Subject: portable 22 kW car charger

We sell charging equipment to drivers who park in more than one place: rented garages, farms, workshops. A red 32 A three-phase socket is usually there already. We want a portable wallbox charger with its own Type 2 vehicle cable, which hangs on the wall and can be taken along. We expect to sell 20,000 a year.

It must deliver 22 kW at 400 V, 32 A on each phase, to IEC 61851-1, and cut off at 30 mA AC or 6 mA DC leakage. The supply plug follows IEC 60309-2, 32 A, five-pin, 6 h: shroud 63.4 mm outside, four 6 mm pins and an 8 mm earth pin on a 30.3 mm circle. The vehicle end follows IEC 62196-2 Type 2: nose 63 by 56 mm, sockets for five 6 mm and two 3 mm pins.

Wall space is tight. Apart from the cables, the box may take up 250 by 250 mm and stand out 120 mm. The whole set must weigh under 6.5 kg. The supply socket is up to 0.8 m from the box and the car's inlet up to 4.5 m. One person with a screwdriver should get the box off its wall mount within a minute.

It lives outdoors at -20 to +45 °C. The box must meet IP65, and the plug and vehicle connector IP44 when mated. People will lean on the front with 200 N and tug at either cable with 100 N. Plugging into the car must take less than 80 N.

Charging starts by itself. Drivers should see its state from 10 m, and know our product from its front without printing that wears off.

We can pay 280 euros ex works. The maker assembles electronics and cables, moulds plastics and works sheet metal, and buys in castings, extrusions, machined and turned parts, rubber, foam and standard hardware.

The designer's answer:

**What the brief loads, heats and wets**

Three phases at 400 V and 32 A give 1.73 × 400 × 32 = 22 kW. All four live conductors and earth get 6 mm² cores. The cables are 16.5 mm thick and together weigh 3.4 kg, of which the 5 m vehicle cable is about 2.8 kg. Its weight of 28 N and the 100 N tug make about 130 N at its gland.

We budget 16 W of loss in the box: relay contacts 4.5, cores 3, terminals and bars 3, copper lanes 1, relay coils 1.5, supply and controller 3. Spread over about 0.18 m² of wall, that is 90 W/m². We estimate that the inside warms by 25 K, to 70 °C on the hottest day in the shade. Full sun, at 1000 W/m², can put another 45 W or so into the black front. So natural cooling isn't shown to do: the inside must be worked out with the sun on it before release, and may call for a lighter colour or a sunshade. A fan would be one more hole to seal.

**Two cables inside a 250 mm square**

The housing is a rounded square of 225 mm. A gland for this cable stands 30 mm out of its wall. On the bottom edge it would make the box 255 mm tall, over the limit. So the rear shell has a step at the bottom, and the glands point down from it at 80 mm below centre. They end about 110 mm below centre, inside the outline. The step is open at the back and sides for a spanner. The cables leave 66 mm apart.

**Plastic or aluminium**

At 2.5 mm, a die-cast aluminium housing would weigh about 1.2 kg against 0.6 kg for 3 mm PC-ABS. The mass limit would still allow it. The price doesn't: a casting needs machined sealing faces, a coating and an earth bond. Flame-retardant PC-ABS comes out of the mould finished and insulates by itself. At 20,000 a year, two injection moulds pay for themselves.

**Mains at the back, lights at the front**

A single board at the back would need light guides over 80 mm long to reach the front. We use two boards. The power board sits on six bosses in the shell and carries the relays, current transformers and leakage sensor. Each pole runs straight across it in its own row, at 17 mm pitch. With 3.4 mm between phases, that leaves lanes 13.6 mm wide in 105 µm copper on both faces, or 2.9 mm². The control board hangs in the cover, right behind two curved light guides. A 200 mm link lets the cover lie beside the shell during service.

The leakage sensor encloses all four live conductors. Its trip output drops the relay coils without software. Earth is never switched.

The front carries a sunk X with 21 moulded grooves, which can't wear off as print does. Its floor is 3.8 mm thick, so 2.5 mm remains under the 1.3 mm grooves. The lights follow the X's upper and lower edges.

**Keeping a hose out**

A silicone seal, 4 mm high, lies in the shell's groove and is squeezed to 3 mm by the cover's tongue. Ten M4 screws come from behind, so none shows on the front. They stand 10 mm inside the seal, so each has its own O-ring. Between screws the rim bows and the squeeze falls. We estimate 17% there. Whether that keeps a hose out is open; if it leaks, the rim must be stiffer or get more screws. A membrane vent evens the pressure as the box warms and cools.

**Hanging and lifting off**

A stamped bracket of 1.9 mm galvanised S350GD steel takes three wall screws. Its tongue enters a flared strap on the shell, and one M4 screw from below locks the box to its foot. To remove the box, undo that screw and lift by 18 mm. The lowest wall screw sits about 15 mm above the foot, close to the cables' pull.

**A connector that is pushed, dropped and rained on**

Two screwed handle halves would leave a seam along the whole grip. Instead, hood and grip are one PC-ABS piece, moulded over a hard polycarbonate liner. No mould core could draw out of the grip at its 48° rake from the front, so the liner brings that bore with it. Polyurethane, 145 ml of it, then seals the crimps and the screw towers. The price of this is repair: a damaged connector is replaced together with its cable.

The contacts are turned and slit, and grip 0.2 mm under pin size at their mouths only. The earth socket's mouth stands 2.5 mm ahead of the live ones, and the pilots' 6.5 mm behind those. Earth therefore makes first and the pilots break first. A 220 ohm resistor tells the car that the cable bears 32 A. At the tail, a nut wedges two toothed clamp halves onto the jacket.

**A plug that opens**

The plug is wired with screw terminals and closed by an 18.5° twist lock. A screwdriver frees its latch. The terminals stand 6.7 mm apart, each in a cup of the shroud, with a wall of the pin carrier between. A rubber sleeve seals the lead. Round it, a nut closes a slit collet, whose eight fingers end in teeth that bite the jacket.

**How the pieces are made**

- Housing, handle, nose, plug and small insulators are injection moulded. That asks for even walls, draft and gates on hidden or sunk faces. Threads need unscrewing cores or split jaws.
- Pins and contacts are turned from bar, because their forms are round and a lathe needs no costly tool.
- Rim seal, boot and plug sleeve are pressed in rubber. The flat sponge seals are die-cut.
- The bracket comes from a progressive die, so it has one thickness.

Glands, inserts, screws, O-rings, vent, cable, resistor and coil ties are bought.

**Order of assembly**

1. Populate and test the boards.
2. Button the boot into the tail nut, then thread both onto the vehicle cable, followed by handle, retainer and sponge. Crimp and solder the contacts, load the nose and screw it on.
3. Fit the clamp, tighten the tail nut, pour the resin through the hatch and weld the head cover on.
4. Load the plug's pins and carrier, connect the cores, twist the grip on and tighten its nut.
5. Fit inserts, light guides and control board into the cover.
6. Fit vent, glands and power board into the shell, then connect both cables.
7. Lay in the seals, plug in the link and screw the cover on. Test, then coil and tie the cable.

**Check against the brief**

- Power: cores, lanes and contacts are sized for 32 A a phase, 22 kW. Temperature rise to be tested.
- Leakage trip at 30 mA AC and 6 mA DC: to be tested.
- Charging to IEC 61851-1, starting by itself: to be tested.
- Supply plug interface: met, with 63.4 mm over the shroud's front band and the given pins and circle.
- Vehicle interface: the nose is 63 × 56 mm at its base, and draft narrows it to 61.8 × 54.8 mm at its face. Its fit in an inlet is to be tested.
- Size: met, 225 × 225 mm of the 250 × 250 mm allowed, and 108 mm of 120 mm from the wall to the crown of the front.
- Mass: met, 2.3 + 3.4 = 5.7 kg, under the limit of 6.5 kg.
- Reach: met at the car, with 5 m of vehicle cable for 4.5 m. Missed at the supply, with about 0.95 m to the plug's tip: a socket 0.8 m above the box is 0.8 + 0.22 = 1.02 m from the gland, before any bend. The supply lead must be made longer.
- Removal: one screw and an 18 mm lift. The minute is to be timed.
- IP65, IP44 and -20 to +45 °C: to be tested. The rim between screws is the weak spot.
- 200 N on the front: to be tested.
- 100 N on the cables: to be tested. If the bracket's foot alone took tug and weight, 156 N × 19 mm / 14.4 mm³ = 206 MPa, which is close for a soft steel such as DX51D. The shoulders beside the tongue share the load. Still, the bracket is of galvanised S350GD, which yields at 350 MPa, 1.7 times that stress. In the plug, squeezed rubber alone could let the lead slip, and the tug would reach the live cores and their terminals. So the collet has teeth. About one turn of the nut drives them 0.8 mm into the jacket, along 34 mm of edge. They bear on 27 mm² of it, with 100 / 27 = 3.7 MPa, and a tug draws them tighter into the nut's cone.
- Plugging in under 80 N: we estimate less than 50 N with greased contacts, to be tested.
- State visible from 10 m: to be tested.
- Recognisable front without print: met, by the moulded X.
- 280 euros: not costed. A priced parts list, with assembly and moulds, is due before release. The plastic housing, the relays soldered to the board and the absence of a screen and buttons serve it.

design.py (build123d, millimetres) builds the pieces and their assembly, and ends with product, the parts list, where each made piece names the folder of its shop programs. Its other words: joins: how the copies of a body hold; order: each copy with the way it comes from, and how far; show: about six seconds of the product at work; stands: false if it is held, hung or bolted down; mounted: what a wall, door or bench holds; in_place: wound, tied or threaded where it sits; carries: the load of its use; yearly: how many are made in a year; spec: the ratings, loads, sizes and flows of such a product; turn: leaves its place by turning; tools: tool points with their payload; harnesses: wires and cables with their ends, holds and runs, cut to length; fills: oil, gas, sand, potting or vacuum in a vessel, not drawn. Part 1 of 2:

FILE: design.py
"""Portable wall charger, 22 kW, with a CEE supply lead and a Type 2 vehicle cable."""
from collections import namedtuple
from functools import cache
from math import cos, hypot, pi, radians, sin, sqrt, tan

from build123d import *


# Housing: x to the right, y up, z out from its back
SIZE, DEPTH, WALL, DRAFT = 225, 100, 3, 2
SIDE_R, CORNER_R, CROWN_R, EDGE_R = 420, 50, 1050, 8
COVE = WALL / 2  # radius of inside corners
SEAM, RIM, RIM_H = 62, 2, 8  # height of the joint, width of its lips, height of the shell's rim
GROOVE_W, GROOVE_D, TONGUE_H, SEAL_W, SEAL_H = 4, 5.5, 2.5, 3, 4  # the seal is squeezed by a quarter
FIELD, WAIST, FLARE = 94, 40.3, 38  # floor of the X, its half width, and how fast its sides open
FIELD_T = 3.8  # the floor is thicker than the wall, as the flutes weaken it
BROW, BROW_BEND, BROW_SLOPE = 29, 21, 0.98  # upper and lower edge of the X
FLUTE_PITCH, FLUTE_W, FLUTE_D = 3.85, 3, 1.3
FLUTE_ENDS = (28, 28, 29, 31.5, 35, 41, 48, 58, 69, 72, 69)
LIGHT_L, LIGHT_W, LIGHT_TOP = 50, 3.2, 97.5
LIGHT_LAND, LIGHT_FLANGE = 3, 2
FOAM, SQUEEZE, HUG = 3, 1, 0.4  # sponge seals are squeezed by a third; holes that seal round a contact, boss or cable are tight by HUG a side
SCREW_SIDE, SCREW_CORNER, CASE_SEAT = 98.5, 83.5, 57.5  # the case screws stand 10 mm inside the seal and are tightened to 0.5 N m
CASE_SCREWS = [(i * d, j * d) for i in (-1, 0, 1) for j in (-1, 0, 1) if i or j for d in [SCREW_CORNER if i and j else SCREW_SIDE]]
CASE_SCREWS += [(-55, -95), (55, -95)]  # two more where the step leaves the rim without a wall
RING_BORE, RING_D, RING_SEAT = 6, 1.5, 1.15  # O-rings round the screws, and the depth of their grooves
INSERT_D, INSERT_L, PILOT, CLEAR = 5, 8, 2.4, 3.2  # M4 inserts; holes for the 2.9 screws
CABLE_D, CABLE_X = 16.5, 33
LIP_W, LIP_Y = 126, -110  # the flat at the bottom
NICHE_Y, GLAND_Z, GLAND_HOLE, VENT_Z = -80, 29, 25.3, 40  # EN 62444 gland hole M25
LOCK_Z, LOCK_L = 12, 9  # boss for the bracket's screw
STRAP_Y, STRAP_L, STRAP_MOUTH, TONGUE_W, STAND_OFF = 66, 14, 4.4, 32, 8
SHEET, BEND_R, BRACKET_W, FOOT_W, JOGGLE = 1.9, 3, 50, 24, 45  # wall bracket, bent wide as its steel is strong
WALL_SCREWS = [(-15, 42), (15, 42), (0, -74)]  # the lowest stands close to the foot, which takes the pull of the cables
POWER_Z, POWER_T, CONTROL_Z, CONTROL_T, CONTROL_SIZE = 12, 2, 81.4, 1.6, (96, 102)  # boards
POWER_EDGE = [(82, -58), (82, 68), (73, 73), (73, 88), (66, 95.5), (14, 95.5), (10, 89)]  # its right half
POWER_SCREWS = [(x, y) for x in (-77, 77) for y in (-44, 8, 60)]
TERMINAL_X, FIRST_ROW, ROW_PITCH, PILOT_AT, LINK_Y = 54.5, -28, 17, (48, -53), -53  # a row across the board for each pole
ROWS = {pole: FIRST_ROW + k * ROW_PITCH for k, pole in enumerate(("L1", "L2", "L3", "N", "PE"))}
LINK = ("CT3", "CT1", "CT2", "REF", "", "OPEN", "", "FEED", "", "COIL", "HEAT", "V_N", "V_L3", "V_L2", "V_L1", "GND", "+12V", "TRIP", "TEST", "CP")  # from board to board
CONTROL_SCREWS = [(x, y) for x in (-12, 12) for y in (-44, 44)]  # close to the light guides, which the board presses home

# Vehicle connector, IEC 62196-2 Type 2 female: its face at z = 0, flat up
NOSE_R, NOSE_FLAT, NOSE_L = 31.5, 24.5, 34.5
WELL_R, WELL_FLAT, WELL_D, TUBE_TOP = 25.9, 18.9, 35.5, 8
LIVE_WAYS = {"N": (-16, 0), "L1": (16, 0), "L2": (8, -13.9), "L3": (-8, -13.9)}
SIGNAL_WAYS = {"CP": (-8, 11.2), "PP": (8, 11.2)}
Way = namedtuple("Way", "tube mouth body fingers pin drilled relief barrel bore top end")  # diameters, depth of the relief, heights of the ends; from body on
POWER_WAY, SIGNAL_WAY = Way(13.8, 7, 9, 8, 6, 5.5, 19.5, 6, 3.6, -13, -56), Way(9.3, 3.6, 5, 4.4, 3, 2.8, 12.5, 3.6, 1.3, -19.5, -52)
EARTH_WAY = POWER_WAY._replace(top=-10.5)  # earth makes first and breaks last; the pilots make last and break first
WAYS = [([(0, 0)], EARTH_WAY), (LIVE_WAYS.values(), POWER_WAY), (SIGNAL_WAYS.values(), SIGNAL_WAY)]
SOCKET_L, SLIT_W, SLIT_L, CRIMP_L, FLOAT = 21, 0.6, 17, 9, 0.3
PINCH, LAND_L, RELIEF = 0.2, 2.5, 0.2  # each socket grips at its mouth and is wider than the pin behind it
LOCK_WINDOW, LOCK_AT = (8, 9.5), -12
NOSE_BACK, RETAINER_T, SLEEVE_L, BOSS_D = -38.5, 4, 6.5, 6
MAT_SEAT = NOSE_BACK - FOAM + SQUEEZE
NOSE_SCREWS = [(side * x, y) for side in (-1, 1) for x, y in ((17, 13.5), (19.7, -11.4))]
TOWER_D, TOWER_SEAT, TOWER_END = 8.4, -44, -46.5  # they lie sunk in towers of the nose, 12 mm of creepage from the contacts
HEAD_R, HEAD_TOP, HEAD_HALF, HEAD_SLOPE, HEAD_END, REBATE = 35, 28.5, 23, 3.5, -124, 2.2
HEAD = [(-NOSE_L, HEAD_R, 0, 22.5), (-60, 31.5, 2, 21), (-85, 27.5, 3.5, 17.5), (-105, 23, 4, 10), (HEAD_END, 12, 4, 2)]  # its sections: z, radius, drop of the centre, half width of the top
GATE_SINK = 0.7  # a flat this deep keeps a gate's stub off the piece next to it
NOSE_GATE = REBATE + 0.25 + GATE_SINK - HEAD_R
LEDGE, LEDGE_SLOPE = 0.7, 2  # the edges beside the head cover
HOOD = [(-45, -10, 0), (-45, -70, 0), (-17, -73, 25), (13, -93, 6), (14.5, -124, 3), (45, -79, 0), (45, -10, 0)]  # its side view in the middle: y, z, radius
HOOD_ARCH, HOOD_EDGE, HOOD_BLEND = (4, 22), 2.2, 3  # how far that view moves up and forward at the sides; radii of its edge and of the blend into the grip
NECK = [(-60, 16.7, -18), (HEAD_END - 6, 15.9, -16)]  # the way of the wires into the grip: z, half width, floor
CAP_L, CAP_T, CAP_HALF, HATCH = 54, 3.2, (21.2, 15.3), (22, 36)  # the head cover; through the hatch under it the resin is poured
RIDGE = 0.3  # energy director for its ultrasonic weld
ELBOW, RAKE, HANDLE_L, GRIP_ROOF = -106, 48, 80, 18
HANDLE_R, TAIL_R, TAIL_THREAD, TAIL_THREAD_L = 19.6, 22.8, 39, 12  # the thread
GRIP_TOP, BELLY = -40, (32, 32, 29, 21, 10.5, 3.2, 0.8, 0.5, 1.2, 2.8, 4, 3.2, 0.2)  # how far the fingers' side stands out, at even steps down to the tail
GROOVE_FIRST, GROOVE_PITCH, SCORE_W, SCORE_D = -4.5, 5.5, 0.7, 0.5
GROOVE_ENDS, GROOVE_REACH = (16, 12, 9.5, 8, 7, 6.5, 6, 5.5, 5, 4.5, 5, 8), 37
PANEL, THUMB = [(0.5, -7), (0, 15), (-3, 52), (6, 61.5), (30, 61.5)], [(3, -6.5), (10.5, -9.5), (13.5, -8), (3, 2)]  # lines on the grip's side, (y, z)
LINER_TOP, LINER_MOUTH, LINER_WALL, LINER_SWELL, SKIN = 6, 14.5, 2, 1.8, 1.7
CLAMP_AT, CLAMP_END, CLAMP_R, CLAMP_T, CLAMP_GAP, BITE = 50, 67, 17.6, 4, 0.8, 0.8  # cable clamp
CONE_AT, CONE_R, CONE_DROP, STOP_R, STOP_W = 58.5, 17.2, 1.1, 16, 2.5  # its 15 degree cone, and the ribs that hold it
TAIL_NUT_H, BOOT_L, BOOT_NECK, BOOT_R, BOOT_FLANGE = 9, 19, 13.5, 17, 15.3  # the flange

# Supply plug, IEC 60309-2, 32 A, 3P+N+E, 6 h: its mouth at z = 0, key toward +x
SHROUD_R, SHROUD_BORE, SHROUD_L, KEY_W, KEY_H, BAND_L = 31.7, 27.8, 45, 6, 3, 10.5
PIN_CIRCLE, PIN_D, EARTH_D, TIP_Z, TIP_R, POLES = 30.3, 6, 8, -0.5, 2, ("PE", "L1", "L2", "L3", "N")
FLANGE_R, PLUG_JOINT, SPIGOT_R, SPIGOT_END = 37, -48, 32.5, -59
LUG_AT, LUG_R, SLOT_W, TWIST = -52, 34.2, 22, 18.5  # twist lock: top and reach of its lugs, width of their slots, its turn
LUGS = {0: (0.6, 10.3), 180: (3, 10.3)}  # unlike in width, so that the grip goes on one way only
POCKET_Y, POCKET_W, POCKET_Z, POCKET_H = 5.5, 7, -54.5, 3.5  # the latch springs into one of them
TERMINAL_D, TERMINAL_END, TERMINAL_BORE, TERMINAL_DEPTH, TERMINAL_SCREW = 11.112, -70, 4.3, 14, -63  # 7/16 inch bar, 6.7 apart
CUP_END, CARRIER_R, CARRIER_T = -56, 25, 2
COLLAR_R, BODY_R, NECK_R, NECK_END = 35.7, 30, 20, -132
SHOULDER_Z, SHOULDER_SLOPE, DIVE, DIVE_FROM, DIVE_TO = -74.5, 52, 22, 56, 9  # the shoulder sweeps down by DIVE between these angles from the fin
RIB_Z, RIB_T, RIB_R = -96.5, 2.6, 24.5
FIN_R, FIN_TOP, FIN_TIP, FIN_BOW, FIN_W, FIN_WEB = 43.5, -73, -101, 32, (8.5, 5), 2.4  # its width at root and tip
NUT_TOP, NUT_END, NUT_R, NUT_THREAD, NUT_FLUTES = -113, -146, 25.5, -120, 6
NECK_THREAD = NUT_THREAD + 6  # room to tighten the nut
SLEEVE_SEAT, SLEEVE_END, SLEEVE_R, CLAW_TOP = -117, -140, 12, -137.5  # rubber sleeve, and the collet round it, whose teeth close the end below the sleeve
COLLET_R, COLLET_SLIT = NECK_R - 3.2, SLEEVE_SEAT - 8
COLLET_BORE = [(CABLE_D / 2 + 1.6, SLEEVE_END), (CABLE_D / 2 + 0.2, CLAW_TOP - 0.5), (CABLE_D / 2 + 0.25, CLAW_TOP),  # the teeth, drawn before the nut drives them into the jacket
               (SLEEVE_R + 0.1, CLAW_TOP), (SLEEVE_R + 0.8, COLLET_SLIT), (SLEEVE_R + 0.9, SLEEVE_SEAT)]  # it leans 3 degrees along the slits

HEIGHT = 551.2
BOX = Pos(0, 0, HEIGHT) * Rot(X=90)
CONNECTOR = Pos(203, -551, HEIGHT - 156) * Rot(Z=24) * Rot(X=83)
PLUG = Pos(-171, 490, HEIGHT - 248.5) * Rot(X=20) * Rot(Z=38)
COIL = Pos(129.5, -29, HEIGHT - 544) * Rot(Z=-3.5) * Rot(X=75)  # z runs forward along its axis
COIL_TURNS, COIL_PITCH, COIL_R, COIL_SHRINK, FIRST_OUT = 9, 18, 68, 0.6, 21  # the turns lie behind each other, and the first outside them
TIE_W, TIE_T = 10, 0.8  # two ties keep the coil shut
TIES = [COIL * Rot(Z=180 * k) * Plane((-COIL_R, 0, COIL_PITCH * k / 2), (COIL_SHRINK, 0, COIL_PITCH), (0, -1, 0)).location for k in range(2)]
GLAND_WALL = Pos(0, NICHE_Y, GLAND_Z) * Rot(X=91)  # leans by its draft
HANDLE = Pos(0, 0, ELBOW) * Rot(X=180 - RAKE)  # z runs down the grip, +y is the fingers' side
HEAD_FLAT = Pos(0, HEAD_TOP, -NOSE_L) * Rot(X=-90 - HEAD_SLOPE)  # y runs back along the head
UP = (Align.CENTER, Align.CENTER, Align.MIN)


def turned(*points, arc=360):
    """A profile of (r, z) points, revolved about z."""
    with BuildPart() as body:
        with BuildSketch(Plane.XZ):
            Polygon(*points, align=None)
        revolve(axis=Axis.Z, revolution_arc=arc)
    return body.part


def post(d, start, end, draft=0.6):
    """A round boss or core pin that is d across at its end and grows toward its start."""
    return turned((0, start), (d / 2 + abs(end - start) * tan(radians(draft)), start), (d / 2, end), (0, end))


def slab(face, start, end, draft=0):
    """A face extruded along z; it shrinks by the draft on its way."""
    with BuildPart() as body:
        with BuildSketch(Plane.XY.offset(start)):
            add(face)
        extrude(amount=end - start, taper=draft)
    return body.part


def lying_on(body, edges):
    """Those of the edges that lie on the body's surface."""
    return ShapeList(edge for edge in edges if body.shell().distance_to(edge @ 0.5) < 0.01)


# ---------------------------------------------------------------- housing
@cache
def outline(inset):
    """The rounded square with bowed sides."""
    r, centre = SIDE_R - inset, SIDE_R - SIZE / 2
    c = (sqrt(2 * r * r - centre * centre) - centre) / 2
    corners = [(c, c), (-c, c), (-c, -c), (c, -c)]
    with BuildSketch() as face:
        with BuildLine():
            for a, b in zip(corners, corners[1:] + corners[:1]):
                RadiusArc(a, b, -r)
        make_face()
        fillet(face.vertices(), CORNER_R - inset)
    return face.sketch


def prism(inset, start, end, draft=0):
    """The outline drawn along z; it shrinks by the draft on its way."""
    with BuildPart() as body:
        for z in (start, end):
            with BuildSketch(Plane.XY.offset(z)):
                add(outline(inset + abs(z - start) * tan(radians(draft))))
        loft(ruled=True)
    return body.part


def outward(x, y):
    """At a case screw, with x square to the wall: the outline runs nearly as x^6 + y^6 = constant."""
    return Plane((x, y), (x ** 5, y ** 5, 0), (0, 0, 1)).location


def bay(width, start, end, draft):
    """A round-ended prism that runs from a case screw out through the wall."""
    with BuildSketch() as face:
        SlotCenterPoint((10, 0), (0, 0), width)
    return slab(face.sketch, start, end, draft)


def band(inset, width, start, end, draft=0):
    """A strip that follows the outline."""
    return prism(inset, start, end, draft) - prism(inset + width, start, end, -draft)


def flare(y):
    return hypot(1, y / FLARE)


def brow(x):
    return BROW + BROW_SLOPE * (hypot(x, BROW_BEND) - BROW_BEND)


def cross(z, grow):
    """The X as a dish from height z up, its walls moved out by grow."""
    with BuildPart() as dish:
        for rise in (0, 8):
            with BuildSketch(Plane.XY.offset(z + rise)):
                with BuildLine():
                    side = [(WAIST * flare(y) + grow + rise, y) for y in range(-78, 79, 13)]
                    top = [(x, brow(x) + grow + 0.8 * rise) for x in range(80, -81, -10)]
                    curves = [side, top, [(-x, -y) for x, y in side], [(-x, -y) for x, y in top]]
                    for a, b in zip(curves, curves[1:] + curves[:1]):
                        Spline(*a)
                        Line(a[-1], b[0])
                make_face()
        loft(ruled=True)
    return dish.part


@cache
def pillow(inset):
    """The crowned front with its X, moved in by inset."""
    with BuildPart() as body:
        add(slab(outline(RIM + inset), SEAM, DEPTH + 1, DRAFT))
        with Locations((0, 0, DEPTH - CROWN_R)):
            Sphere(CROWN_R - inset, rotation=(90, 0, 0), mode=Mode.INTERSECT)
        fillet(body.faces().filter_by(GeomType.SPHERE)[0].edges(), EDGE_R - inset)
        dish = cross(FIELD - inset * FIELD_T / WALL, 0.2 * inset)
        add(dish, mode=Mode.SUBTRACT)
        if inset == WALL:
            fillet(lying_on(dish, body.edges()).sort_by(Axis.Z)[-4:], COVE)
    return body.part


def flute(k):
    """The k-th groove from the middle; it runs out to a point at both ends."""
    with BuildPart() as groove:
        for step in range(-6, 7):
            y = FLUTE_ENDS[abs(k)] * step / 6
            x, z = k * FLUTE_PITCH * flare(y), FIELD + 0.1 - (FLUTE_D + 0.1) * (1 - (step / 6) ** 4)
            half = 0.6 * FLUTE_W * flare(y * k / 12)
            with BuildSketch(Plane.XZ.offset(-y)):
                Polygon((x, z), (x + half, z + 1.2 * FLUTE_D), (x - half, z + 1.2 * FLUTE_D), align=None)
        loft()
    return groove.part


def light_line(x):
    return x, brow(x) + 2.2


@cache
def light_face(grow):
    """The curved strip of the upper light."""
    a, b, c = (light_line(x) for x in (-LIGHT_L / 2, 0, LIGHT_L / 2))
    with BuildSketch() as face:
        with BuildLine() as line:
            ThreePointArc(a, b, c)
        SlotArc(line.edge(), LIGHT_W + 2 * grow)
    return face.sketch


def light_slot():
    return slab(light_face(0.35), FIELD - FIELD_T, DEPTH + 1, 1)


def make_front_cover():
    with BuildPart() as room:
        add(pillow(WALL))
        with PolarLocations(0, 2):  # seats of the light guides' seals
            add(slab(light_face(LIGHT_LAND + 0.2), FIELD - FIELD_T, DEPTH, -1), mode=Mode.SUBTRACT)
        with Locations(*[outward(x, y) for x, y in CASE_SCREWS]):  # bosses, each tied to the wall by a rib
            add([post(11, DEPTH, SEAM), bay(1.6, SEAM + 0.5, DEPTH, -0.6)], mode=Mode.SUBTRACT)
            add(post(4.1, SEAM, DEPTH))
        add(pillow(WALL), mode=Mode.INTERSECT)
        with Locations(*CONTROL_SCREWS):
            add(post(6, DEPTH, CONTROL_Z + CONTROL_T), mode=Mode.SUBTRACT)
    with BuildPart() as cover:
        add(pillow(0))
        add(slab(outline(0), SEAM, SEAM + WALL, DRAFT))
        add(room.part, mode=Mode.SUBTRACT)
        add(band(RIM + 1, WALL - 1, SEAM - TONGUE_H, SEAM))
        with Locations(*CASE_SCREWS):
            add(post(INSERT_D, SEAM, SEAM + INSERT_L + 1, 0), mode=Mode.SUBTRACT)
        with Locations(*CONTROL_SCREWS):
            add(post(PILOT - 0.1, CONTROL_Z, FIELD - 1), mode=Mode.SUBTRACT)
        add([flute(k) for k in range(1 - len(FLUTE_ENDS), len(FLUTE_ENDS))], mode=Mode.SUBTRACT)
        with PolarLocations(0, 2):
            add(light_slot(), mode=Mode.SUBTRACT)
    return cover.part


def make_light_guide():
    seat = FIELD - FIELD_T - FOAM + SQUEEZE
    with BuildPart() as guide:
        add(slab(light_face(0.1), seat, LIGHT_TOP, 1))
        fillet(guide.edges().group_by(Axis.Z)[-1], 1)
        add(slab(light_face(LIGHT_LAND), seat - LIGHT_FLANGE, seat))
        with Locations(*[light_line(x) for x in (-LIGHT_L / 2, 0, LIGHT_L / 2)]):  # feet on the control board
            add(post(2.6, seat - LIGHT_FLANGE, CONTROL_Z + CONTROL_T, 1))
    return guide.part


def make_light_seal():
    with BuildPart() as seal:
        add(slab(light_face(LIGHT_LAND + 0.2), 0, FOAM))
        add(slab(light_face(0.1), 0, FOAM), mode=Mode.SUBTRACT)
    return seal.part


def make_rim_seal():
    return band(RIM + (GROOVE_W - SEAL_W) / 2, SEAL_W, 0, SEAL_H)


@cache
def tub(inset):
    """The rear shell's drafted body, moved in by inset."""
    with BuildPart() as body:
        add(prism(2 * RIM + GROOVE_W - WALL + inset, SEAM, inset, DRAFT))
        fillet(body.edges().group_by(Axis.Z)[0], 6 - inset)
    return body.part


def block(width, y0, y1):
    with BuildSketch() as face, Locations((0, (y0 + y1) / 2)):
        Rectangle(width, abs(y1 - y0))
    return face.sketch


def niche(inset):
    """The step that hides the glands, open at the back and both sides for a spanner."""
    top = SEAM - RIM_H + inset
    with BuildPart() as step:
        add(slab(block(2 * SIZE, -SIZE, NICHE_Y + inset - (top - GLAND_Z) * tan(radians(1))), top, -1, -1))
        fillet(step.edges().group_by(Axis.Z)[-1].sort_by(Axis.Y)[-1], COVE + inset)
    return step.part


def strap_slot(start):
    """Its mouth is flared, so that it finds the bracket's tongue."""
    end, gap = STRAP_Y + STRAP_L + 1, SHEET + 0.3
    with BuildPart() as slot:
        with BuildSketch(Plane.YZ):
            Polygon((start, 0), (start, -STRAP_MOUTH), (STRAP_Y, -STRAP_MOUTH), (STRAP_Y + 6, -gap - 0.1), (end, -gap), (end, 0), align=None)
        extrude(amount=TONGUE_W / 2 + 0.3, both=True)
    return slot.part


def wall_holes():
    """For the glands and the vent."""
    return [GLAND_WALL * Pos(x, z - GLAND_Z) * post(d, 40, -WALL - 0.5, 0) for x, z, d in ((-CABLE_X, GLAND_Z, GLAND_HOLE), (CABLE_X, GLAND_Z, GLAND_HOLE), (0, VENT_Z, 4))]


def make_rear_shell():
    bays = [outward(x, y) for x, y in CASE_SCREWS]
    screw_folds = [place * bay(14.6, SEAM, 0, -1) for place in bays]  # the wall folds in round each screw
    with BuildPart() as room:
        add(tub(WALL))
        for folds in ([niche(WALL)], [fold for fold in screw_folds if fold.center().Y > NICHE_Y]):
            add(folds, mode=Mode.SUBTRACT)
            corners = lying_on(tub(WALL), room.edges().filter_by_position(Axis.Z, 0, SEAM - 1))
            fillet([edge for fold in folds for edge in lying_on(fold, corners)], COVE)
        add([fold for fold in screw_folds if fold.center().Y < NICHE_Y], mode=Mode.SUBTRACT)
        with Locations(*POWER_SCREWS):
            add(post(6.5, 0, POWER_Z, 1), mode=Mode.SUBTRACT)
    with BuildPart() as shell:
        add(tub(0))
        add(prism(0, SEAM, SEAM - RIM_H, DRAFT))
        fillet(lying_on(tub(0), shell.edges()).group_by(Axis.Z, tol_digits=2)[-1], COVE)
        add(slab(block(LIP_W, LIP_Y, NICHE_Y), SEAM, SEAM - RIM_H, 1))
        add([room.part, niche(0)], mode=Mode.SUBTRACT)
        add(band(RIM, GROOVE_W, SEAM, SEAM - GROOVE_D, 1), mode=Mode.SUBTRACT)
        add(wall_holes(), mode=Mode.SUBTRACT)
        with Locations(GLAND_WALL * Pos(0, LOCK_Z - GLAND_Z)):
            add(post(10, -1, LOCK_L, 2))
            add(post(INSERT_D, LOCK_L, 0, 0), mode=Mode.SUBTRACT)
        with Locations(*bays):  # inside the O-ring's groove a land bears on the insert
            groove = post(RING_BORE + 2 * RING_D + 0.8, SEAM, SEAM - RING_SEAT, 0) - post(RING_BORE, SEAM, SEAM - RING_SEAT, 0)
            add([bay(9.2, SEAM - RIM_H, -1, -1), post(8.8, SEAM - RIM_H, CASE_SEAT, 1), post(4.3, SEAM, CASE_SEAT), groove], mode=Mode.SUBTRACT)
        with Locations(*POWER_SCREWS):
            add(post(PILOT, POWER_Z, WALL, 0), mode=Mode.SUBTRACT)
        add(slab(block(TONGUE_W + 9, STRAP_Y, STRAP_Y + STRAP_L), 0, -STRAP_MOUTH - 1, 0.6))
        add(strap_slot(STRAP_Y - 1), mode=Mode.SUBTRACT)
        with Locations((-60, 0), (60, 0)):  # ribs that steady it on the wall
            add(slab(block(2, -65, -35), 0, -STAND_OFF, 1))
    return shell.part


FOOT_Y = (GLAND_WALL * Pos(0, LOCK_Z - GLAND_Z, LOCK_L)).position.Y
JOGGLE_Y, JOGGLE_H, FOOT_TOP = STRAP_Y - 16, STAND_OFF - SHEET - 0.15, LOCK_Z + 8
BRACKET_HALF = [(FOOT_W / 2, FOOT_Y - 5), (FOOT_W / 2, FOOT_Y + 5), (BRACKET_W / 2, FOOT_Y + 12), (BRACKET_W / 2, STRAP_Y),  # foot, plate, shoulder
                (TONGUE_W / 2, STRAP_Y), (TONGUE_W / 2, STRAP_Y + STRAP_L - 4), (TONGUE_W / 2 - 4, STRAP_Y + STRAP_L + 4)]  # tapered tongue


def make_wall_bracket():
    back, run = SHEET / 2 - STAND_OFF, JOGGLE_H / tan(radians(JOGGLE))
    with BuildPart() as bracket:
        with BuildSketch(Plane.YZ):
            with BuildLine():
                FilletPolyline((FOOT_Y - SHEET / 2, FOOT_TOP), (FOOT_Y - SHEET / 2, back), (JOGGLE_Y, back), (JOGGLE_Y + run, back + JOGGLE_H),
                               (STRAP_Y + STRAP_L + 4, back + JOGGLE_H), radius=BEND_R + SHEET / 2)
            trace(line_width=SHEET)
        extrude(amount=BRACKET_W / 2, both=True)
        with BuildSketch():
            Polygon(*BRACKET_HALF, *[(-x, y) for x, y in BRACKET_HALF[::-1]], align=None)
        extrude(amount=FOOT_TOP + 1, both=True, mode=Mode.INTERSECT)
        with Locations(*WALL_SCREWS):
            Cylinder(5.5 / 2, 4 * STAND_OFF, mode=Mode.SUBTRACT)
        with Locations((0, FOOT_Y, LOCK_Z)):
            Cylinder(5 / 2, 4 * SHEET, rotation=(90, 0, 0), mode=Mode.SUBTRACT)
    return bracket.part


POWER_OUTLINE = POWER_EDGE + [(-x, y) for x, y in POWER_EDGE[::-1]]


def make_power_board():
    with BuildPart() as board:
        with BuildSketch() as face:
            Polygon(*POWER_OUTLINE, align=None)
            fillet(face.vertices(), 2)
            with Locations(*POWER_SCREWS):
                Circle(CLEAR / 2, mode=Mode.SUBTRACT)
        extrude(amount=POWER_T)
    return board.part


def make_control_board():
    with BuildPart() as board:
        with BuildSketch():
            RectangleRounded(*CONTROL_SIZE, 3)
            with Locations(*CONTROL_SCREWS):
                Circle(CLEAR / 2, mode=Mode.SUBTRACT)
        extrude(amount=CONTROL_T)
    return board.part


# ---------------------------------------------------------------- vehicle connector
def flatted(r, flat):
    with BuildSketch() as face:
        Circle(r)
        with Locations((0, flat + r)):
            Rectangle(2 * r, 2 * r, mode=Mode.SUBTRACT)
        fillet(face.vertices().group_by(Axis.Y)[-1], r - 17)
    return face.sketch


def head_section(r, drop, half, top):
    """Round below, flat on top."""
    with BuildSketch() as face:
        with BuildLine():
            ThreePointArc((-r, -drop), (0, -r - drop), (r, -drop))
            for side in (-1, 1):
                TangentArc((side * r, -drop), (side * half, top), tangent=(0, 1))
            Line((-half, top), (half, top))
        make_face()
    return face.sketch


def head_face(inset):
    """The head's front, moved in by inset."""
    with BuildSketch() as face:
        add(head_section(HEAD_R - inset, 0, HEAD_HALF - 0.6 * inset, HEAD_TOP - inset))
        fillet(face.vertices().group_by(Axis.Y)[-1], COVE)
    return face.sketch


def lock_window(side):
    """For the car's locking pin."""
    with BuildPart() as pin:
        with BuildSketch(Plane.YZ.offset(side * (WELL_R - 1))), Locations((0, LOCK_AT)):
            Rectangle(*LOCK_WINDOW)
        extrude(amount=side * NOSE_R, taper=-1)
    return pin.part


def make_nose():
    with BuildPart() as nose:
        add(slab(flatted(NOSE_R, NOSE_FLAT), -NOSE_L, 0, 1))
        chamfer(nose.edges().group_by(Axis.Z)[-1], 1)
        add(slab(head_face(REBATE + 0.25) - block(HEAD_R, -HEAD_R, NOSE_GATE), -NOSE_L, NOSE_BACK, 1))
        add(slab(flatted(WELL_R + 0.4, WELL_FLAT + 0.4), 0, -WELL_D, 0.65), mode=Mode.SUBTRACT)
        for places, way in WAYS:
            with Locations(*places):
                add(post(way.tube - 0.6, -WELL_D, -TUBE_TOP, 0.65))
                add([post(way.body + 0.2, NOSE_BACK, way.top + FLOAT), post(way.mouth, 0, way.top + FLOAT, 2)], mode=Mode.SUBTRACT)
                add(slab(block(1.4, 0, way.tube / 2 + 0.3), -TUBE_TOP, -TUBE_TOP - 1.4, 2), mode=Mode.SUBTRACT)  # drain notch
        with Locations(*NOSE_SCREWS):
            add(post(TOWER_D, NOSE_BACK, TOWER_END))
            add([post(CLEAR, TOWER_END, TOWER_SEAT, 0), post(5.7, -WELL_D, TOWER_SEAT)], mode=Mode.SUBTRACT)
        add([lock_window(side) for side in (-1, 1)], mode=Mode.SUBTRACT)
    return nose.part


def make_contact(way):
    """A socket whose four slit fingers spring onto the car's pin, with a crimp barrel. Contact grease keeps the connector under 50 N."""
    _, _, body, fingers, pin, drilled, relief, barrel, bore, top, end = way
    root, land, wide, floor, ramp = top - SLIT_L - 1, (pin - PINCH) / 2, (pin + RELIEF) / 2, top - SOCKET_L, 0 if way == SIGNAL_WAY else 2
    with BuildPart() as contact:
        add(turned((land + 0.5, top), (fingers / 2, top), (fingers / 2, root), (body / 2, root - 1), (body / 2, MAT_SEAT), (barrel / 2, MAT_SEAT), (barrel / 2, end),
                   (bore / 2, end), (bore / 2, end + CRIMP_L), (0, end + CRIMP_L + 0.3 * bore), (0, floor - 0.3 * drilled), (drilled / 2, floor),
                   (drilled / 2, top - relief), (wide, top - relief), (wide, top - LAND_L - ramp), (land, top - LAND_L), (land, top - 0.5)))
        with Locations((0, 0, top)), PolarLocations(0, 2, angular_range=180):
            Box(body, SLIT_W, 2 * SLIT_L, mode=Mode.SUBTRACT)
    return contact.part


def make_earth_contact():
    return make_contact(EARTH_WAY)


def make_power_contact():
    return make_contact(POWER_WAY)


def make_signal_contact():
    return make_contact(SIGNAL_WAY)


def make_contact_seal():  # it hugs the contacts and the nose's towers
    with BuildPart() as mat:
        with BuildSketch():
            add(head_face(REBATE + 0.1))
            for places, d in [(places, way.body) for places, way in WAYS] + [(NOSE_SCREWS, TOWER_D)]:
                with Locations(*places):
                    Circle(d / 2 - HUG, mode=Mode.SUBTRACT)
        extrude(amount=FOAM)
    return mat.part


def make_contact_retainer():
    back = MAT_SEAT - RETAINER_T
    with BuildPart() as plate:
        add(slab(head_face(WALL + 1.7), MAT_SEAT, back, 1))
        for places, way in WAYS:
            with Locations(*places):  # sleeves part the crimps
                add(post(way.barrel + 3.8, back, back - SLEEVE_L, 1))
                add(post(way.barrel + 0.3, back - SLEEVE_L, MAT_SEAT, 0.6), mode=Mode.SUBTRACT)
        with Locations(*NOSE_SCREWS):
            add(post(TOWER_D + 0.5, back, MAT_SEAT, 1), mode=Mode.SUBTRACT)
    return plate.part


@cache
def hood(inset):
    """The head behind the nose, moved in by inset."""
    with BuildSketch() as view:
        Polygon(*[(y, z) for y, z, _ in HOOD], align=None)
        if inset:
            offset(amount=-inset, kind=Kind.INTERSECTION)
        for y, z, r in HOOD:
            if r > inset:
                fillet(view.vertices().sort_by_distance((y, z))[0], r)
    with BuildPart() as back:
        for side in (-1, 0, 1):
            with BuildSketch(Plane.YZ.offset(side * (HEAD_R + 2))), Locations(Vector(HOOD_ARCH) * abs(side)):
                add(view.sketch)
        loft()
    with BuildPart() as body:
        for z, r, drop, half in HEAD:
            top = HEAD_TOP + (-inset or LEDGE) + (z + NOSE_L) * tan(radians(HEAD_SLOPE if inset else LEDGE_SLOPE))
            with BuildSketch(Plane.XY.offset(z)):
                add(head_section(r - inset, drop, half - 0.6 * inset, top))
        loft()
        add(back.part, mode=Mode.INTERSECT)
        rim = lying_on(back.part, body.edges()).sort_by(Axis.Y)
        if inset:
            fillet(rim + body.faces().sort_by(Axis.Y)[-1].edges().sort_by(SortBy.LENGTH)[-2:], COVE)
        else:
            fillet(rim[:-1], HOOD_EDGE)
    return body.part


def grip_r(s):
    """Half width of the grip, s from the elbow."""
    return HANDLE_R + (TAIL_R - HANDLE_R) * s / HANDLE_L


@cache
def grip_body(inset):
    """Straight at the back; the fingers' side has a belly, and sweeps forward under the hood."""
    with BuildPart() as body:
        for k, belly in enumerate(BELLY):
            s = GRIP_TOP + (HANDLE_L - GRIP_TOP) * k / (len(BELLY) - 1)
            with BuildSketch(Plane.XY.offset(s)):
                SlotCenterPoint((0, belly / 2), (0, 0), 2 * (grip_r(s) - inset))
        loft()
        split(bisect_by=Plane(HANDLE.inverse() * Plane.XZ.offset(-GRIP_ROOF).location))  # it ends inside the hood
    return body.part


def scores():
    """Finger grooves, the panel's outline and the thumb marks."""
    with BuildPart() as lines:
        with BuildSketch(Plane.YZ):
            for k, end in enumerate(GROOVE_ENDS):
                with Locations((end, GROOVE_FIRST + k * GROOVE_PITCH)):
                    Rectangle(GROOVE_REACH - end, SCORE_W, align=(Align.MIN, Align.CENTER))
            with BuildLine():
                FilletPolyline(*PANEL, radius=8)
                offset(amount=SCORE_W / 2)
            make_face()
            with BuildSketch():
                Polygon(*THUMB, align=None)
                offset(amount=-SCORE_W, mode=Mode.SUBTRACT)
        extrude(amount=TAIL_R + 1, both=True)
        add(grip_body(SCORE_D), mode=Mode.SUBTRACT)
    return lines.part


@cache
def liner_body():
    """Two grooves, and a swell under throat and belly, key the handle to it and keep its wall even."""
    keys = [(grip_r(s) - SKIN - depth, s + along) for s in (20, 36) for depth, along in ((0, -3), (0.6, -2), (0.6, 2), (0, 3))]
    with BuildPart() as body:
        add(turned((0, LINER_TOP), (grip_r(LINER_TOP) - SKIN, LINER_TOP), *keys, (TAIL_R - SKIN, HANDLE_L), (0, HANDLE_L)).rotate(Axis.Z, -90))
        with Locations((0, LINER_SWELL + 1)):
            for rings in (((LINER_TOP, 0), (LINER_TOP + 1, 0), (LINER_TOP + 8, 3)), ((42, 3), (56, 0), (66, 0), (78, 3))):
                add(turned((0, rings[0][0]), *[(grip_r(s) - SKIN - 1 - sunk, s) for s, sunk in rings], (0, rings[-1][0])).rotate(Axis.Z, -90))
    return body.part


@cache
def tail_room():
    start, bore = HANDLE_L - TAIL_THREAD_L, SKIN + LINER_WALL
    with BuildPart() as room:
        add(turned((0, LINER_TOP), (LINER_MOUTH, LINER_TOP), (LINER_MOUTH + 0.1, LINER_TOP + 1), (grip_r(LINER_TOP) - bore, LINER_TOP + 2), (grip_r(CLAMP_AT) - bore, CLAMP_AT - 1),
                   (CLAMP_R + 0.9, CONE_AT - 1), (TAIL_THREAD / 2 - 0.3, start), (TAIL_THREAD / 2, start), (TAIL_THREAD / 2, HANDLE_L), (0, HANDLE_L)).rotate(Axis.Z, 90))
        for k, place in enumerate(PolarLocations(STOP_R + 3, 6)):  # four ribs stop the cable clamp, two longer ones key it
            add(place * slab(block(6, -STOP_W / 2, STOP_W / 2), CLAMP_AT if k % 3 else CLAMP_AT + CLAMP_T, 0, -0.6), mode=Mode.SUBTRACT)
    return room.part


def make_grip_liner():  # the hard tube that the handle is moulded over
    with BuildPart() as liner:
        add(liner_body())
        add(tail_room(), mode=Mode.SUBTRACT)
    return liner.part


@cache
def head_room():
    with BuildPart() as room:
        for z, half, floor in NECK:
            with BuildSketch(Plane.XY.offset(z)) as section:
                add(block(2 * half, floor, GRIP_ROOF))
                fillet(section.vertices().group_by(Axis.Y)[0], 13)
        loft()
        with BuildSketch(Plane(HANDLE).offset(LINER_TOP)):  # it follows the grip's back, and ends on the liner
            Circle(HANDLE_R - 2.5)
            add(block(2 * HEAD_R, -4, HANDLE_L))
        extrude(amount=-HANDLE_L, mode=Mode.INTERSECT)
        add([hood(WALL), slab(head_face(REBATE), -NOSE_L, MAT_SEAT, 1)])
        with Locations(*[Pos(x, y) * Rot(Z=90 if x < 0 else -90) for x, y in NOSE_SCREWS]):  # bosses, and stepped ribs that carry the retainer
            add([post(BOSS_D, HEAD_END, TOWER_END), slab(block(2, 0, 14), TOWER_END, HEAD_END, -0.6),
                 slab(block(1.9, TOWER_D / 2 + 0.5, 14), MAT_SEAT - RETAINER_T, TOWER_END, -0.6)], mode=Mode.SUBTRACT)
            add(post(PILOT - 0.1, TOWER_END, TOWER_END - 12))
    return room.part


def cap_face(grow, length=CAP_L):
    front, back = (half + grow for half in CAP_HALF)
    with BuildSketch() as face:
        Polygon((-front, -grow), (front, -grow), (back, length), (-back, length), align=None)
    return face.sketch


def hatch_face(grow):
    with BuildSketch() as face, Locations((0, CAP_L / 2)):
        RectangleRounded(HATCH[0] + 2 * grow, HATCH[1] + 2 * grow, 4 + grow)
    return face.sketch


def hatch():
    """With the recess for the head cover."""
    return HEAD_FLAT * (slab(hatch_face(0), 0, -WALL - 0.5, HEAD_SLOPE + 1) + slab(cap_face(0.2, CAP_L + GATE_SINK), 0, CAP_T, -HEAD_SLOPE - 1))


@cache
def handle_body():
    with BuildPart() as body:
        add([hood(0), HANDLE * grip_body(0)])
        fillet(lying_on(hood(0), lying_on(HANDLE * grip_body(0), body.edges())), HOOD_BLEND)
        add(HANDLE * scores(), mode=Mode.SUBTRACT)
    return body.part


def make_handle():
    """Hood and grip in one piece, moulded over the liner."""
    with BuildPart() as handle:
        add(handle_body())
        add([head_room(), hatch()], mode=Mode.SUBTRACT)
        add(HANDLE * liner_body(), mode=Mode.SUBTRACT)
    return handle.part


def make_head_cover():
    with BuildPart() as cap:
        add(slab(cap_face(0), RIDGE, CAP_T, 1))
        chamfer(cap.edges().group_by(Axis.Z)[-1].sort_by(Axis.Y)[1:], CAP_T - 1)
        add(slab(hatch_face(-0.15), RIDGE, -2, HEAD_SLOPE + 1) - slab(hatch_face(-1.75), RIDGE, -2, -1))  # locates it
        add(slab(hatch_face(2.4), RIDGE, 0, 45) - slab(hatch_face(1.5), RIDGE, 0, -45))  # the energy director, drawn before it melts
    return cap.part


def key_ways():
    with BuildPart() as ways, PolarLocations(STOP_R + 2, 2):
        add(slab(block(4.8, -STOP_W / 2 - CLAMP_GAP, STOP_W / 2 + CLAMP_GAP), CLAMP_AT - 1, CLAMP_AT + CLAMP_T + 1))
    return ways.part


def make_cable_clamp():  # one of two like halves, which the tail nut's cone wedges onto the cable
    bore, hub, disc, cone = CABLE_D / 2, CABLE_D / 2 + 2.8, CLAMP_AT + CLAMP_T, CONE_AT + CLAMP_T
    teeth = [p for s in (CLAMP_END - 2.5, CLAMP_END - 7, CLAMP_END - 11.5) for p in ((bore, s + 1.5), (bore - BITE, s), (bore - BITE, s - 0.6), (bore, s - 0.8))]
    with BuildPart() as clamp:
        add(turned((bore, CLAMP_AT - 0.3), (STOP_R - 0.5, CLAMP_AT), (CLAMP_R, CLAMP_AT), (CLAMP_R, disc - 0.3), (hub, disc), (hub, CONE_AT - 0.2), (CONE_R, CONE_AT),
                   (CONE_R - CONE_DROP, cone), (hub, cone + 0.2), (hub, CLAMP_END - 0.1), (bore, CLAMP_END), *teeth, arc=180))
        add([slab(block(TAIL_THREAD, -1, CLAMP_GAP / 2), CLAMP_AT - 1, CLAMP_END), key_ways()], mode=Mode.SUBTRACT)
    return clamp.part


def make_tail_nut():
    r, start, end = TAIL_THREAD / 2, HANDLE_L - TAIL_THREAD_L + 1, HANDLE_L + TAIL_NUT_H
    with BuildPart() as nut:
        add(turned((CONE_R - CONE_DROP, CONE_AT + CLAMP_T), (CONE_R, CONE_AT), (r - 1, CONE_AT), (r - 0.9, start), (r, start), (r, HANDLE_L), (TAIL_R - 0.3, HANDLE_L),
                   (TAIL_R - 0.6, HANDLE_L + 5), (r + 1.4, end), (BOOT_NECK - 1, end), (BOOT_NECK - 1, end - 2.5), (r - 3.7, end - 2.5)))
        with PolarLocations(0, 8):  # slots in its back core it out, and take the spanner that tightens it to 4 N m
            add(turned((r - 1.5, HANDLE_L + 2), (r + 0.1, HANDLE_L + 2), (r + 0.3, end), (r - 1.7, end), arc=38), mode=Mode.SUBTRACT)
    return nut.part


def make_boot():
    top, bore, core = HANDLE_L + TAIL_NUT_H, CABLE_D / 2 - HUG, BOOT_NECK - 2
    ribs = [p for k in (1, 2, 3) for r, s in [(BOOT_NECK + k * (BOOT_R - BOOT_NECK) / 3, top + k * BOOT_L / 3)] for p in ((core, s - 3.3), (r, s - 3.3), (r, s), (core, s))]
    with BuildPart() as boot:  # its flange is buttoned through the nut while the bore is empty; the cable then locks it
        add(turned((bore, top - 8), (BOOT_NECK - 1.5, top - 8), (BOOT_FLANGE, top - 5), (BOOT_FLANGE, top - 2.5), (BOOT_NECK - 0.6, top - 2.5), (BOOT_NECK - 0.6, top), (BOOT_NECK + 0.5, top),
                   (BOOT_NECK + 0.5, top + 1.5), (core, top + 1.5), *ribs, (bore, top + BOOT_L)))
        with PolarLocations(0, 4):  # webs between the ribs
            add(turned((core - 1, top + 1), (BOOT_NECK, top + 1), (BOOT_R - 0.6, top + BOOT_L - 1), (core - 1, top + BOOT_L - 1), arc=14).rotate(Axis.Z, -7))
    return boot.part


def make_resistor():
    """220 ohm from PP to earth tells the car that the cable bears 32 A. Its sleeved leads are long enough to crimp one in with the earth core."""
    reach, end, clear, loop = hypot(*SIGNAL_WAYS["PP"]), EARTH_WAY.end, EARTH_WAY.barrel / 2 + 3, EARTH_WAY.end - 20
    with BuildPart() as resistor:
        with BuildLine(Plane.XZ):
            FilletPolyline((1, end + 2), (1, end - 0.8), (clear, end - 1.8), (clear, loop), (reach, loop), (reach, SIGNAL_WAY.end + 1), radius=1)
        with BuildSketch(Plane.XY.offset(end + 2)), Locations((1, 0)):
            Circle(0.5)
        sweep()
        add(post(EARTH_WAY.bore, end + 0.5, end + CRIMP_L - 1, 0))
        with Locations((reach, 0)):
            add([post(SIGNAL_WAY.bore - 0.1, SIGNAL_WAY.end, SIGNAL_WAY.end + 5, 0), post(2.5, loop + 5, loop + 11, 0)])
    return resistor.part


# ---------------------------------------------------------------- supply plug
def poles():
    return PolarLocations(PIN_CIRCLE / 2, len(POLES))


def lug(turn, low, high, grow=0):
    """A lug of the twist lock between two heights."""
    near, far = LUGS[turn]
    return Rot(Z=turn) * (post(2 * (LUG_R + grow), low, high, 0) & Pos((near + far) / 2) * slab(block(far - near + 4 * grow, SPIGOT_R - 3, FLANGE_R), low, high)) - post(2 * SPIGOT_R - 2, low, high, 0)


def latch_tooth(low, high, grow=0):
    """A ramp to close, a square end against opening; it springs 1.5 mm with 12 N"""
    near, far = POCKET_W / 2 - POCKET_Y - 0.2, 0.15 - POCKET_W / 2 - POCKET_Y
    with BuildSketch() as face:
        Polygon((1 - SPIGOT_R, near), (0.1 - SPIGOT_R, near), (0.4 - LUG_R, near - 3), (1.2 - LUG_R, far), (2 - SPIGOT_R, far), align=None)
        if grow:
            offset(amount=grow, kind=Kind.INTERSECTION)
    return slab(face.sketch, low, high)


def latch_gaps():
    """They free the latch's arm from the spigot"""
    tip = 0.15 - POCKET_W / 2 - POCKET_Y
    return Pos(-FLANGE_R - 15) * (slab(block(50, tip, 9.5), PLUG_JOINT, PLUG_JOINT - 3) + slab(block(50, tip - 2, tip), PLUG_JOINT, SPIGOT_END))


def make_plug_shroud():
    with BuildPart() as shroud:
        add(turned((0, -SHROUD_L), (SHROUD_BORE - 0.25, -SHROUD_L), (SHROUD_BORE + 0.2, 0), (SHROUD_R - 0.6, 0), (SHROUD_R, -0.6), (SHROUD_R, -BAND_L), (SHROUD_R - 0.4, -BAND_L - 0.4),
                   (SHROUD_R - 0.4, 1 - SHROUD_L), (SHROUD_R + 0.6, -SHROUD_L), (FLANGE_R - 1, -SHROUD_L - 0.4), (FLANGE_R, -SHROUD_L - 1.2), (FLANGE_R, PLUG_JOINT + 0.6), (FLANGE_R - 0.6, PLUG_JOINT + 0.3),
                   (COLLAR_R - 1.5, PLUG_JOINT), (SPIGOT_R, PLUG_JOINT), (SPIGOT_R, SPIGOT_END), (SPIGOT_R - 2, SPIGOT_END), (SPIGOT_R - 2.3, PLUG_JOINT), (0, PLUG_JOINT)))
        with Locations((SHROUD_R + KEY_H - KEY_W / 2, 0)):
            add(post(KEY_W, -BAND_L, 0, 0))
            add(post(2, 0, 2 - BAND_L), mode=Mode.SUBTRACT)  # the key is cored
        with BuildSketch(Plane.XZ), Locations((SHROUD_R + 1, 2.5 - SHROUD_L)):  # lug at the flange
            Rectangle(4, 7)
        extrude(amount=1.3, both=True, taper=1)
        add([lug(turn, LUG_AT - 3.4, LUG_AT) for turn in LUGS])
        add(latch_tooth(POCKET_Z - POCKET_H / 2 + 0.25, POCKET_Z + POCKET_H / 2 - 0.25))
        add(latch_gaps(), mode=Mode.SUBTRACT)
        with poles():  # each terminal stands in a cup of its own
            add(post(TERMINAL_D + 3.8, PLUG_JOINT, CUP_END))
            add(post(TERMINAL_D + 0.15, CUP_END, PLUG_JOINT), mode=Mode.SUBTRACT)
        add(post(7, PLUG_JOINT, TERMINAL_END))  # for the carrier's screw
        add(post(PILOT - 0.4, TERMINAL_END, PLUG_JOINT - 1), mode=Mode.SUBTRACT)
        for place, pole in zip(poles(), POLES):
            add(place * post((EARTH_D if pole == "PE" else PIN_D) + 0.3, PLUG_JOINT, -SHROUD_L, 0), mode=Mode.SUBTRACT)
    return shroud.part


def make_pin(d):
    with BuildPart() as pin:
        add(turned((0, TIP_Z), (d / 2, TIP_Z), (d / 2, PLUG_JOINT), (TERMINAL_D / 2, PLUG_JOINT), (TERMINAL_D / 2, TERMINAL_END), (TERMINAL_BORE / 2, TERMINAL_END),
                   (TERMINAL_BORE / 2, TERMINAL_END + TERMINAL_DEPTH), (0, TERMINAL_END + TERMINAL_DEPTH + 0.3 * TERMINAL_BORE)))
        fillet(pin.edges().group_by(Axis.Z)[-1], TIP_R)
        with Locations(Pos(0, 0, TERMINAL_SCREW) * Rot(Y=90)):  # M4
            Cylinder(2, TERMINAL_D, align=UP, mode=Mode.SUBTRACT)
    return pin.part


def make_live_pin():
    return make_pin(PIN_D)


def make_earth_pin():
    return make_pin(EARTH_D)


def make_pin_carrier():  # its walls reach up between the shroud's cups
    top, seat = PLUG_JOINT - 0.5, TERMINAL_END + 1.5
    with BuildPart() as carrier:
        add(post(2 * CARRIER_R + 1, TERMINAL_END - CARRIER_T, seat, 0))
        add(post(11.6, seat, top))
        with PolarLocations(0, len(POLES), 90):
            add(slab(block(1.6, 5, CARRIER_R - 0.5), top, seat, -0.6))
        add([post(7.8, top, TERMINAL_END), post(CLEAR, TERMINAL_END - CARRIER_T, TERMINAL_END, 0)], mode=Mode.SUBTRACT)
        with poles():
            add([post(TERMINAL_D + 0.15, seat, TERMINAL_END), post(8, TERMINAL_END - CARRIER_T, TERMINAL_END, 0)], mode=Mode.SUBTRACT)
    return carrier.part

def shoulder(inset):
    """What lies under the chamfer from body to neck, which sweeps down on both sides of the fin."""
    first, run, steps = DIVE_TO - 2 * inset, BODY_R - NECK_R + 1, 58
    slope = tan(radians(SHOULDER_SLOPE))
    with BuildPart() as below:
        for k in range(steps + 1):
            turn = first + (360 - 2 * first) * k / steps
            near = max(1 - (min(turn, 360 - turn) - first) / (DIVE_FROM - DIVE_TO), 0)
            with BuildSketch(Plane.XZ.rotated((0, 0, 180 + turn))), Locations((BODY_R - inset, SHOULDER_Z + inset / 3 - DIVE * near ** 3)):
                Polygon((1, slope), (-run, -run * slope), (-run, -DIVE - 5), (1, -DIVE - 5), align=None)
        loft()
    return below.part


def fin():
    """The socket's lid hooks behind it. Its lower flange runs on round the neck as a rib."""
    root, under, (wide, narrow) = 2 - BODY_R, RIB_Z - RIB_T / 2, FIN_W
    with BuildPart() as rib:
        with BuildSketch(Plane.YZ), Locations((0, RIB_Z)):
            Polygon((0, RIB_T / 2), (-BODY_R, RIB_T / 3), (-BODY_R, -RIB_T / 3), (0, -RIB_T / 2), (BODY_R, -RIB_T / 3), (BODY_R, RIB_T / 3), align=None)
        extrude(amount=FIN_R, both=True)
        with BuildSketch(Plane.XY.offset(RIB_Z)):
            with BuildLine():
                ring = CenterArc((0, 0), RIB_R, -127, 254)
                Polyline(ring @ 1, (3 - FIN_R, 0), ring @ 0)
            make_face()
        extrude(amount=RIB_T, both=True, mode=Mode.INTERSECT)
    with BuildPart() as blade:
        with BuildSketch(Plane.XZ):
            with BuildLine():
                RadiusArc((root, FIN_TOP), (-FIN_R, FIN_TIP), -FIN_BOW)
                Line((-FIN_R, FIN_TIP), (2.5 - FIN_R, FIN_TIP))
                RadiusArc((2.5 - FIN_R, FIN_TIP), (7 - FIN_R, under), 5)
                Polyline((7 - FIN_R, under), (root, RIB_Z), (root, FIN_TOP))
            make_face()
        extrude(amount=wide / 2, both=True, taper=2)
        with BuildSketch(Plane.XY.offset(FIN_TIP)):
            Polygon((root, wide / 2), (-FIN_R - 1, narrow / 2), (-FIN_R - 1, -narrow / 2), (root, -wide / 2), align=None)
        extrude(amount=FIN_TOP - FIN_TIP, mode=Mode.INTERSECT)
        with BuildPart(mode=Mode.SUBTRACT):  # a pocket in each side
            with BuildSketch(Plane.XZ.offset(FIN_WEB / 2)):
                with BuildLine():
                    arc = RadiusArc((-BODY_R - 0.3, FIN_TOP - 4), (2.3 - FIN_R, under + RIB_T), 2 - FIN_BOW)
                    Polyline(arc @ 1, (-BODY_R - 0.3, under + RIB_T), arc @ 0)
                make_face()
            extrude(amount=wide / 2, taper=-2)
            mirror(about=Plane.XZ)
        add(rib.part)
    return blade.part


@cache
def grip_room():
    with BuildPart() as room:
        add(turned((0, PLUG_JOINT), (SPIGOT_R + 0.25, PLUG_JOINT), (SPIGOT_R + 0.1, SPIGOT_END - 0.3), (BODY_R - 2.3, SPIGOT_END - 0.3), (BODY_R - 2.7, RIB_Z + 3), (0, RIB_Z + 3)))
        add(shoulder(2.5), mode=Mode.SUBTRACT)
        add(post(2 * NECK_R - 5.6, SPIGOT_END, SLEEVE_SEAT + WALL))
        with Locations(Rot(Z=TWIST)):  # ways in for lugs and latch
            add([*[lug(turn, LUG_AT - 3.7, PLUG_JOINT, 0.15) for turn in LUGS], latch_tooth(POCKET_Z - POCKET_H / 2, PLUG_JOINT, 0.2)])
    return room.part


def collet_room():
    return post(2 * NECK_R - 6, NECK_END, SLEEVE_SEAT, 0.6) + post(CABLE_D + 2.5, SLEEVE_SEAT, SLEEVE_SEAT + WALL, 0)


def pry_pockets():
    """Beside the fin; through one a screwdriver presses the latch in."""
    with BuildPart() as pockets:
        with BuildSketch(Plane.YZ.offset(2 - SPIGOT_R)), Locations((-POCKET_Y, POCKET_Z), (POCKET_Y, POCKET_Z)):
            Rectangle(POCKET_W, POCKET_H)
        extrude(amount=-COLLAR_R)
    return pockets.part


def index_mark():
    """The arrow that shows where the latch goes in."""
    with BuildPart() as mark:
        with BuildSketch(Plane.YZ.offset(2 - SPIGOT_R)), Locations((-POCKET_Y - POCKET_W, POCKET_Z - 0.5)):
            RegularPolygon(2.6, 3, rotation=90)
        extrude(amount=-COLLAR_R)
    return mark.part


def make_plug_grip():
    with BuildPart() as grip:
        add(turned((0, PLUG_JOINT), (COLLAR_R, PLUG_JOINT), (COLLAR_R, SPIGOT_END + 0.5), (COLLAR_R - 2, SPIGOT_END - 2.4), (BODY_R, SPIGOT_END - 3), (BODY_R, RIB_Z), (0, RIB_Z)))
        add(shoulder(0), mode=Mode.SUBTRACT)
        add(turned((0, SHOULDER_Z), (NECK_R + 0.1, SHOULDER_Z), (NECK_R + 0.1, NECK_THREAD + 1), (NECK_R, NECK_THREAD), (NECK_R, NECK_END), (0, NECK_END)))
        add([fin(), index_mark() & post(2 * COLLAR_R + 0.8, PLUG_JOINT, SPIGOT_END, 0)])
        add([grip_room(), collet_room(), pry_pockets()], mode=Mode.SUBTRACT)
        for side in (-1, 1):  # slots for the lugs
            with BuildSketch(Plane.XZ.offset(side * (COLLAR_R + 1))), Locations((0, LUG_AT - 1.8)):
                RectangleRounded(SLOT_W, 4, 1)
            extrude(amount=-side * 7, taper=1, mode=Mode.SUBTRACT)
    return grip.part


def make_plug_sleeve():
    end = CLAW_TOP - 0.5  # a little long, so that the collet presses it onto the grip
    return turned((CABLE_D / 2 - HUG, SLEEVE_SEAT), (SLEEVE_R + 1, SLEEVE_SEAT), (SLEEVE_R + 0.4, end), (CABLE_D / 2 - HUG, end))


def make_plug_collet():
    with BuildPart() as collet:
        add(turned((COLLET_R, SLEEVE_SEAT), (COLLET_R, SLEEVE_SEAT - 2.5), (SLEEVE_R + 3.1, SLEEVE_SEAT - 2.5), (SLEEVE_R + 2.2, SLEEVE_END + 2), (SLEEVE_R + 1, SLEEVE_END), *COLLET_BORE))
        split(bisect_by=Plane.YZ.offset(COLLET_R - GATE_SINK), keep=Keep.BOTTOM)
        with PolarLocations(SLEEVE_R + 1, 8):
            add(slab(block(12, -1.2, 1.2), SLEEVE_END, COLLET_SLIT, 1), mode=Mode.SUBTRACT)
    return collet.part
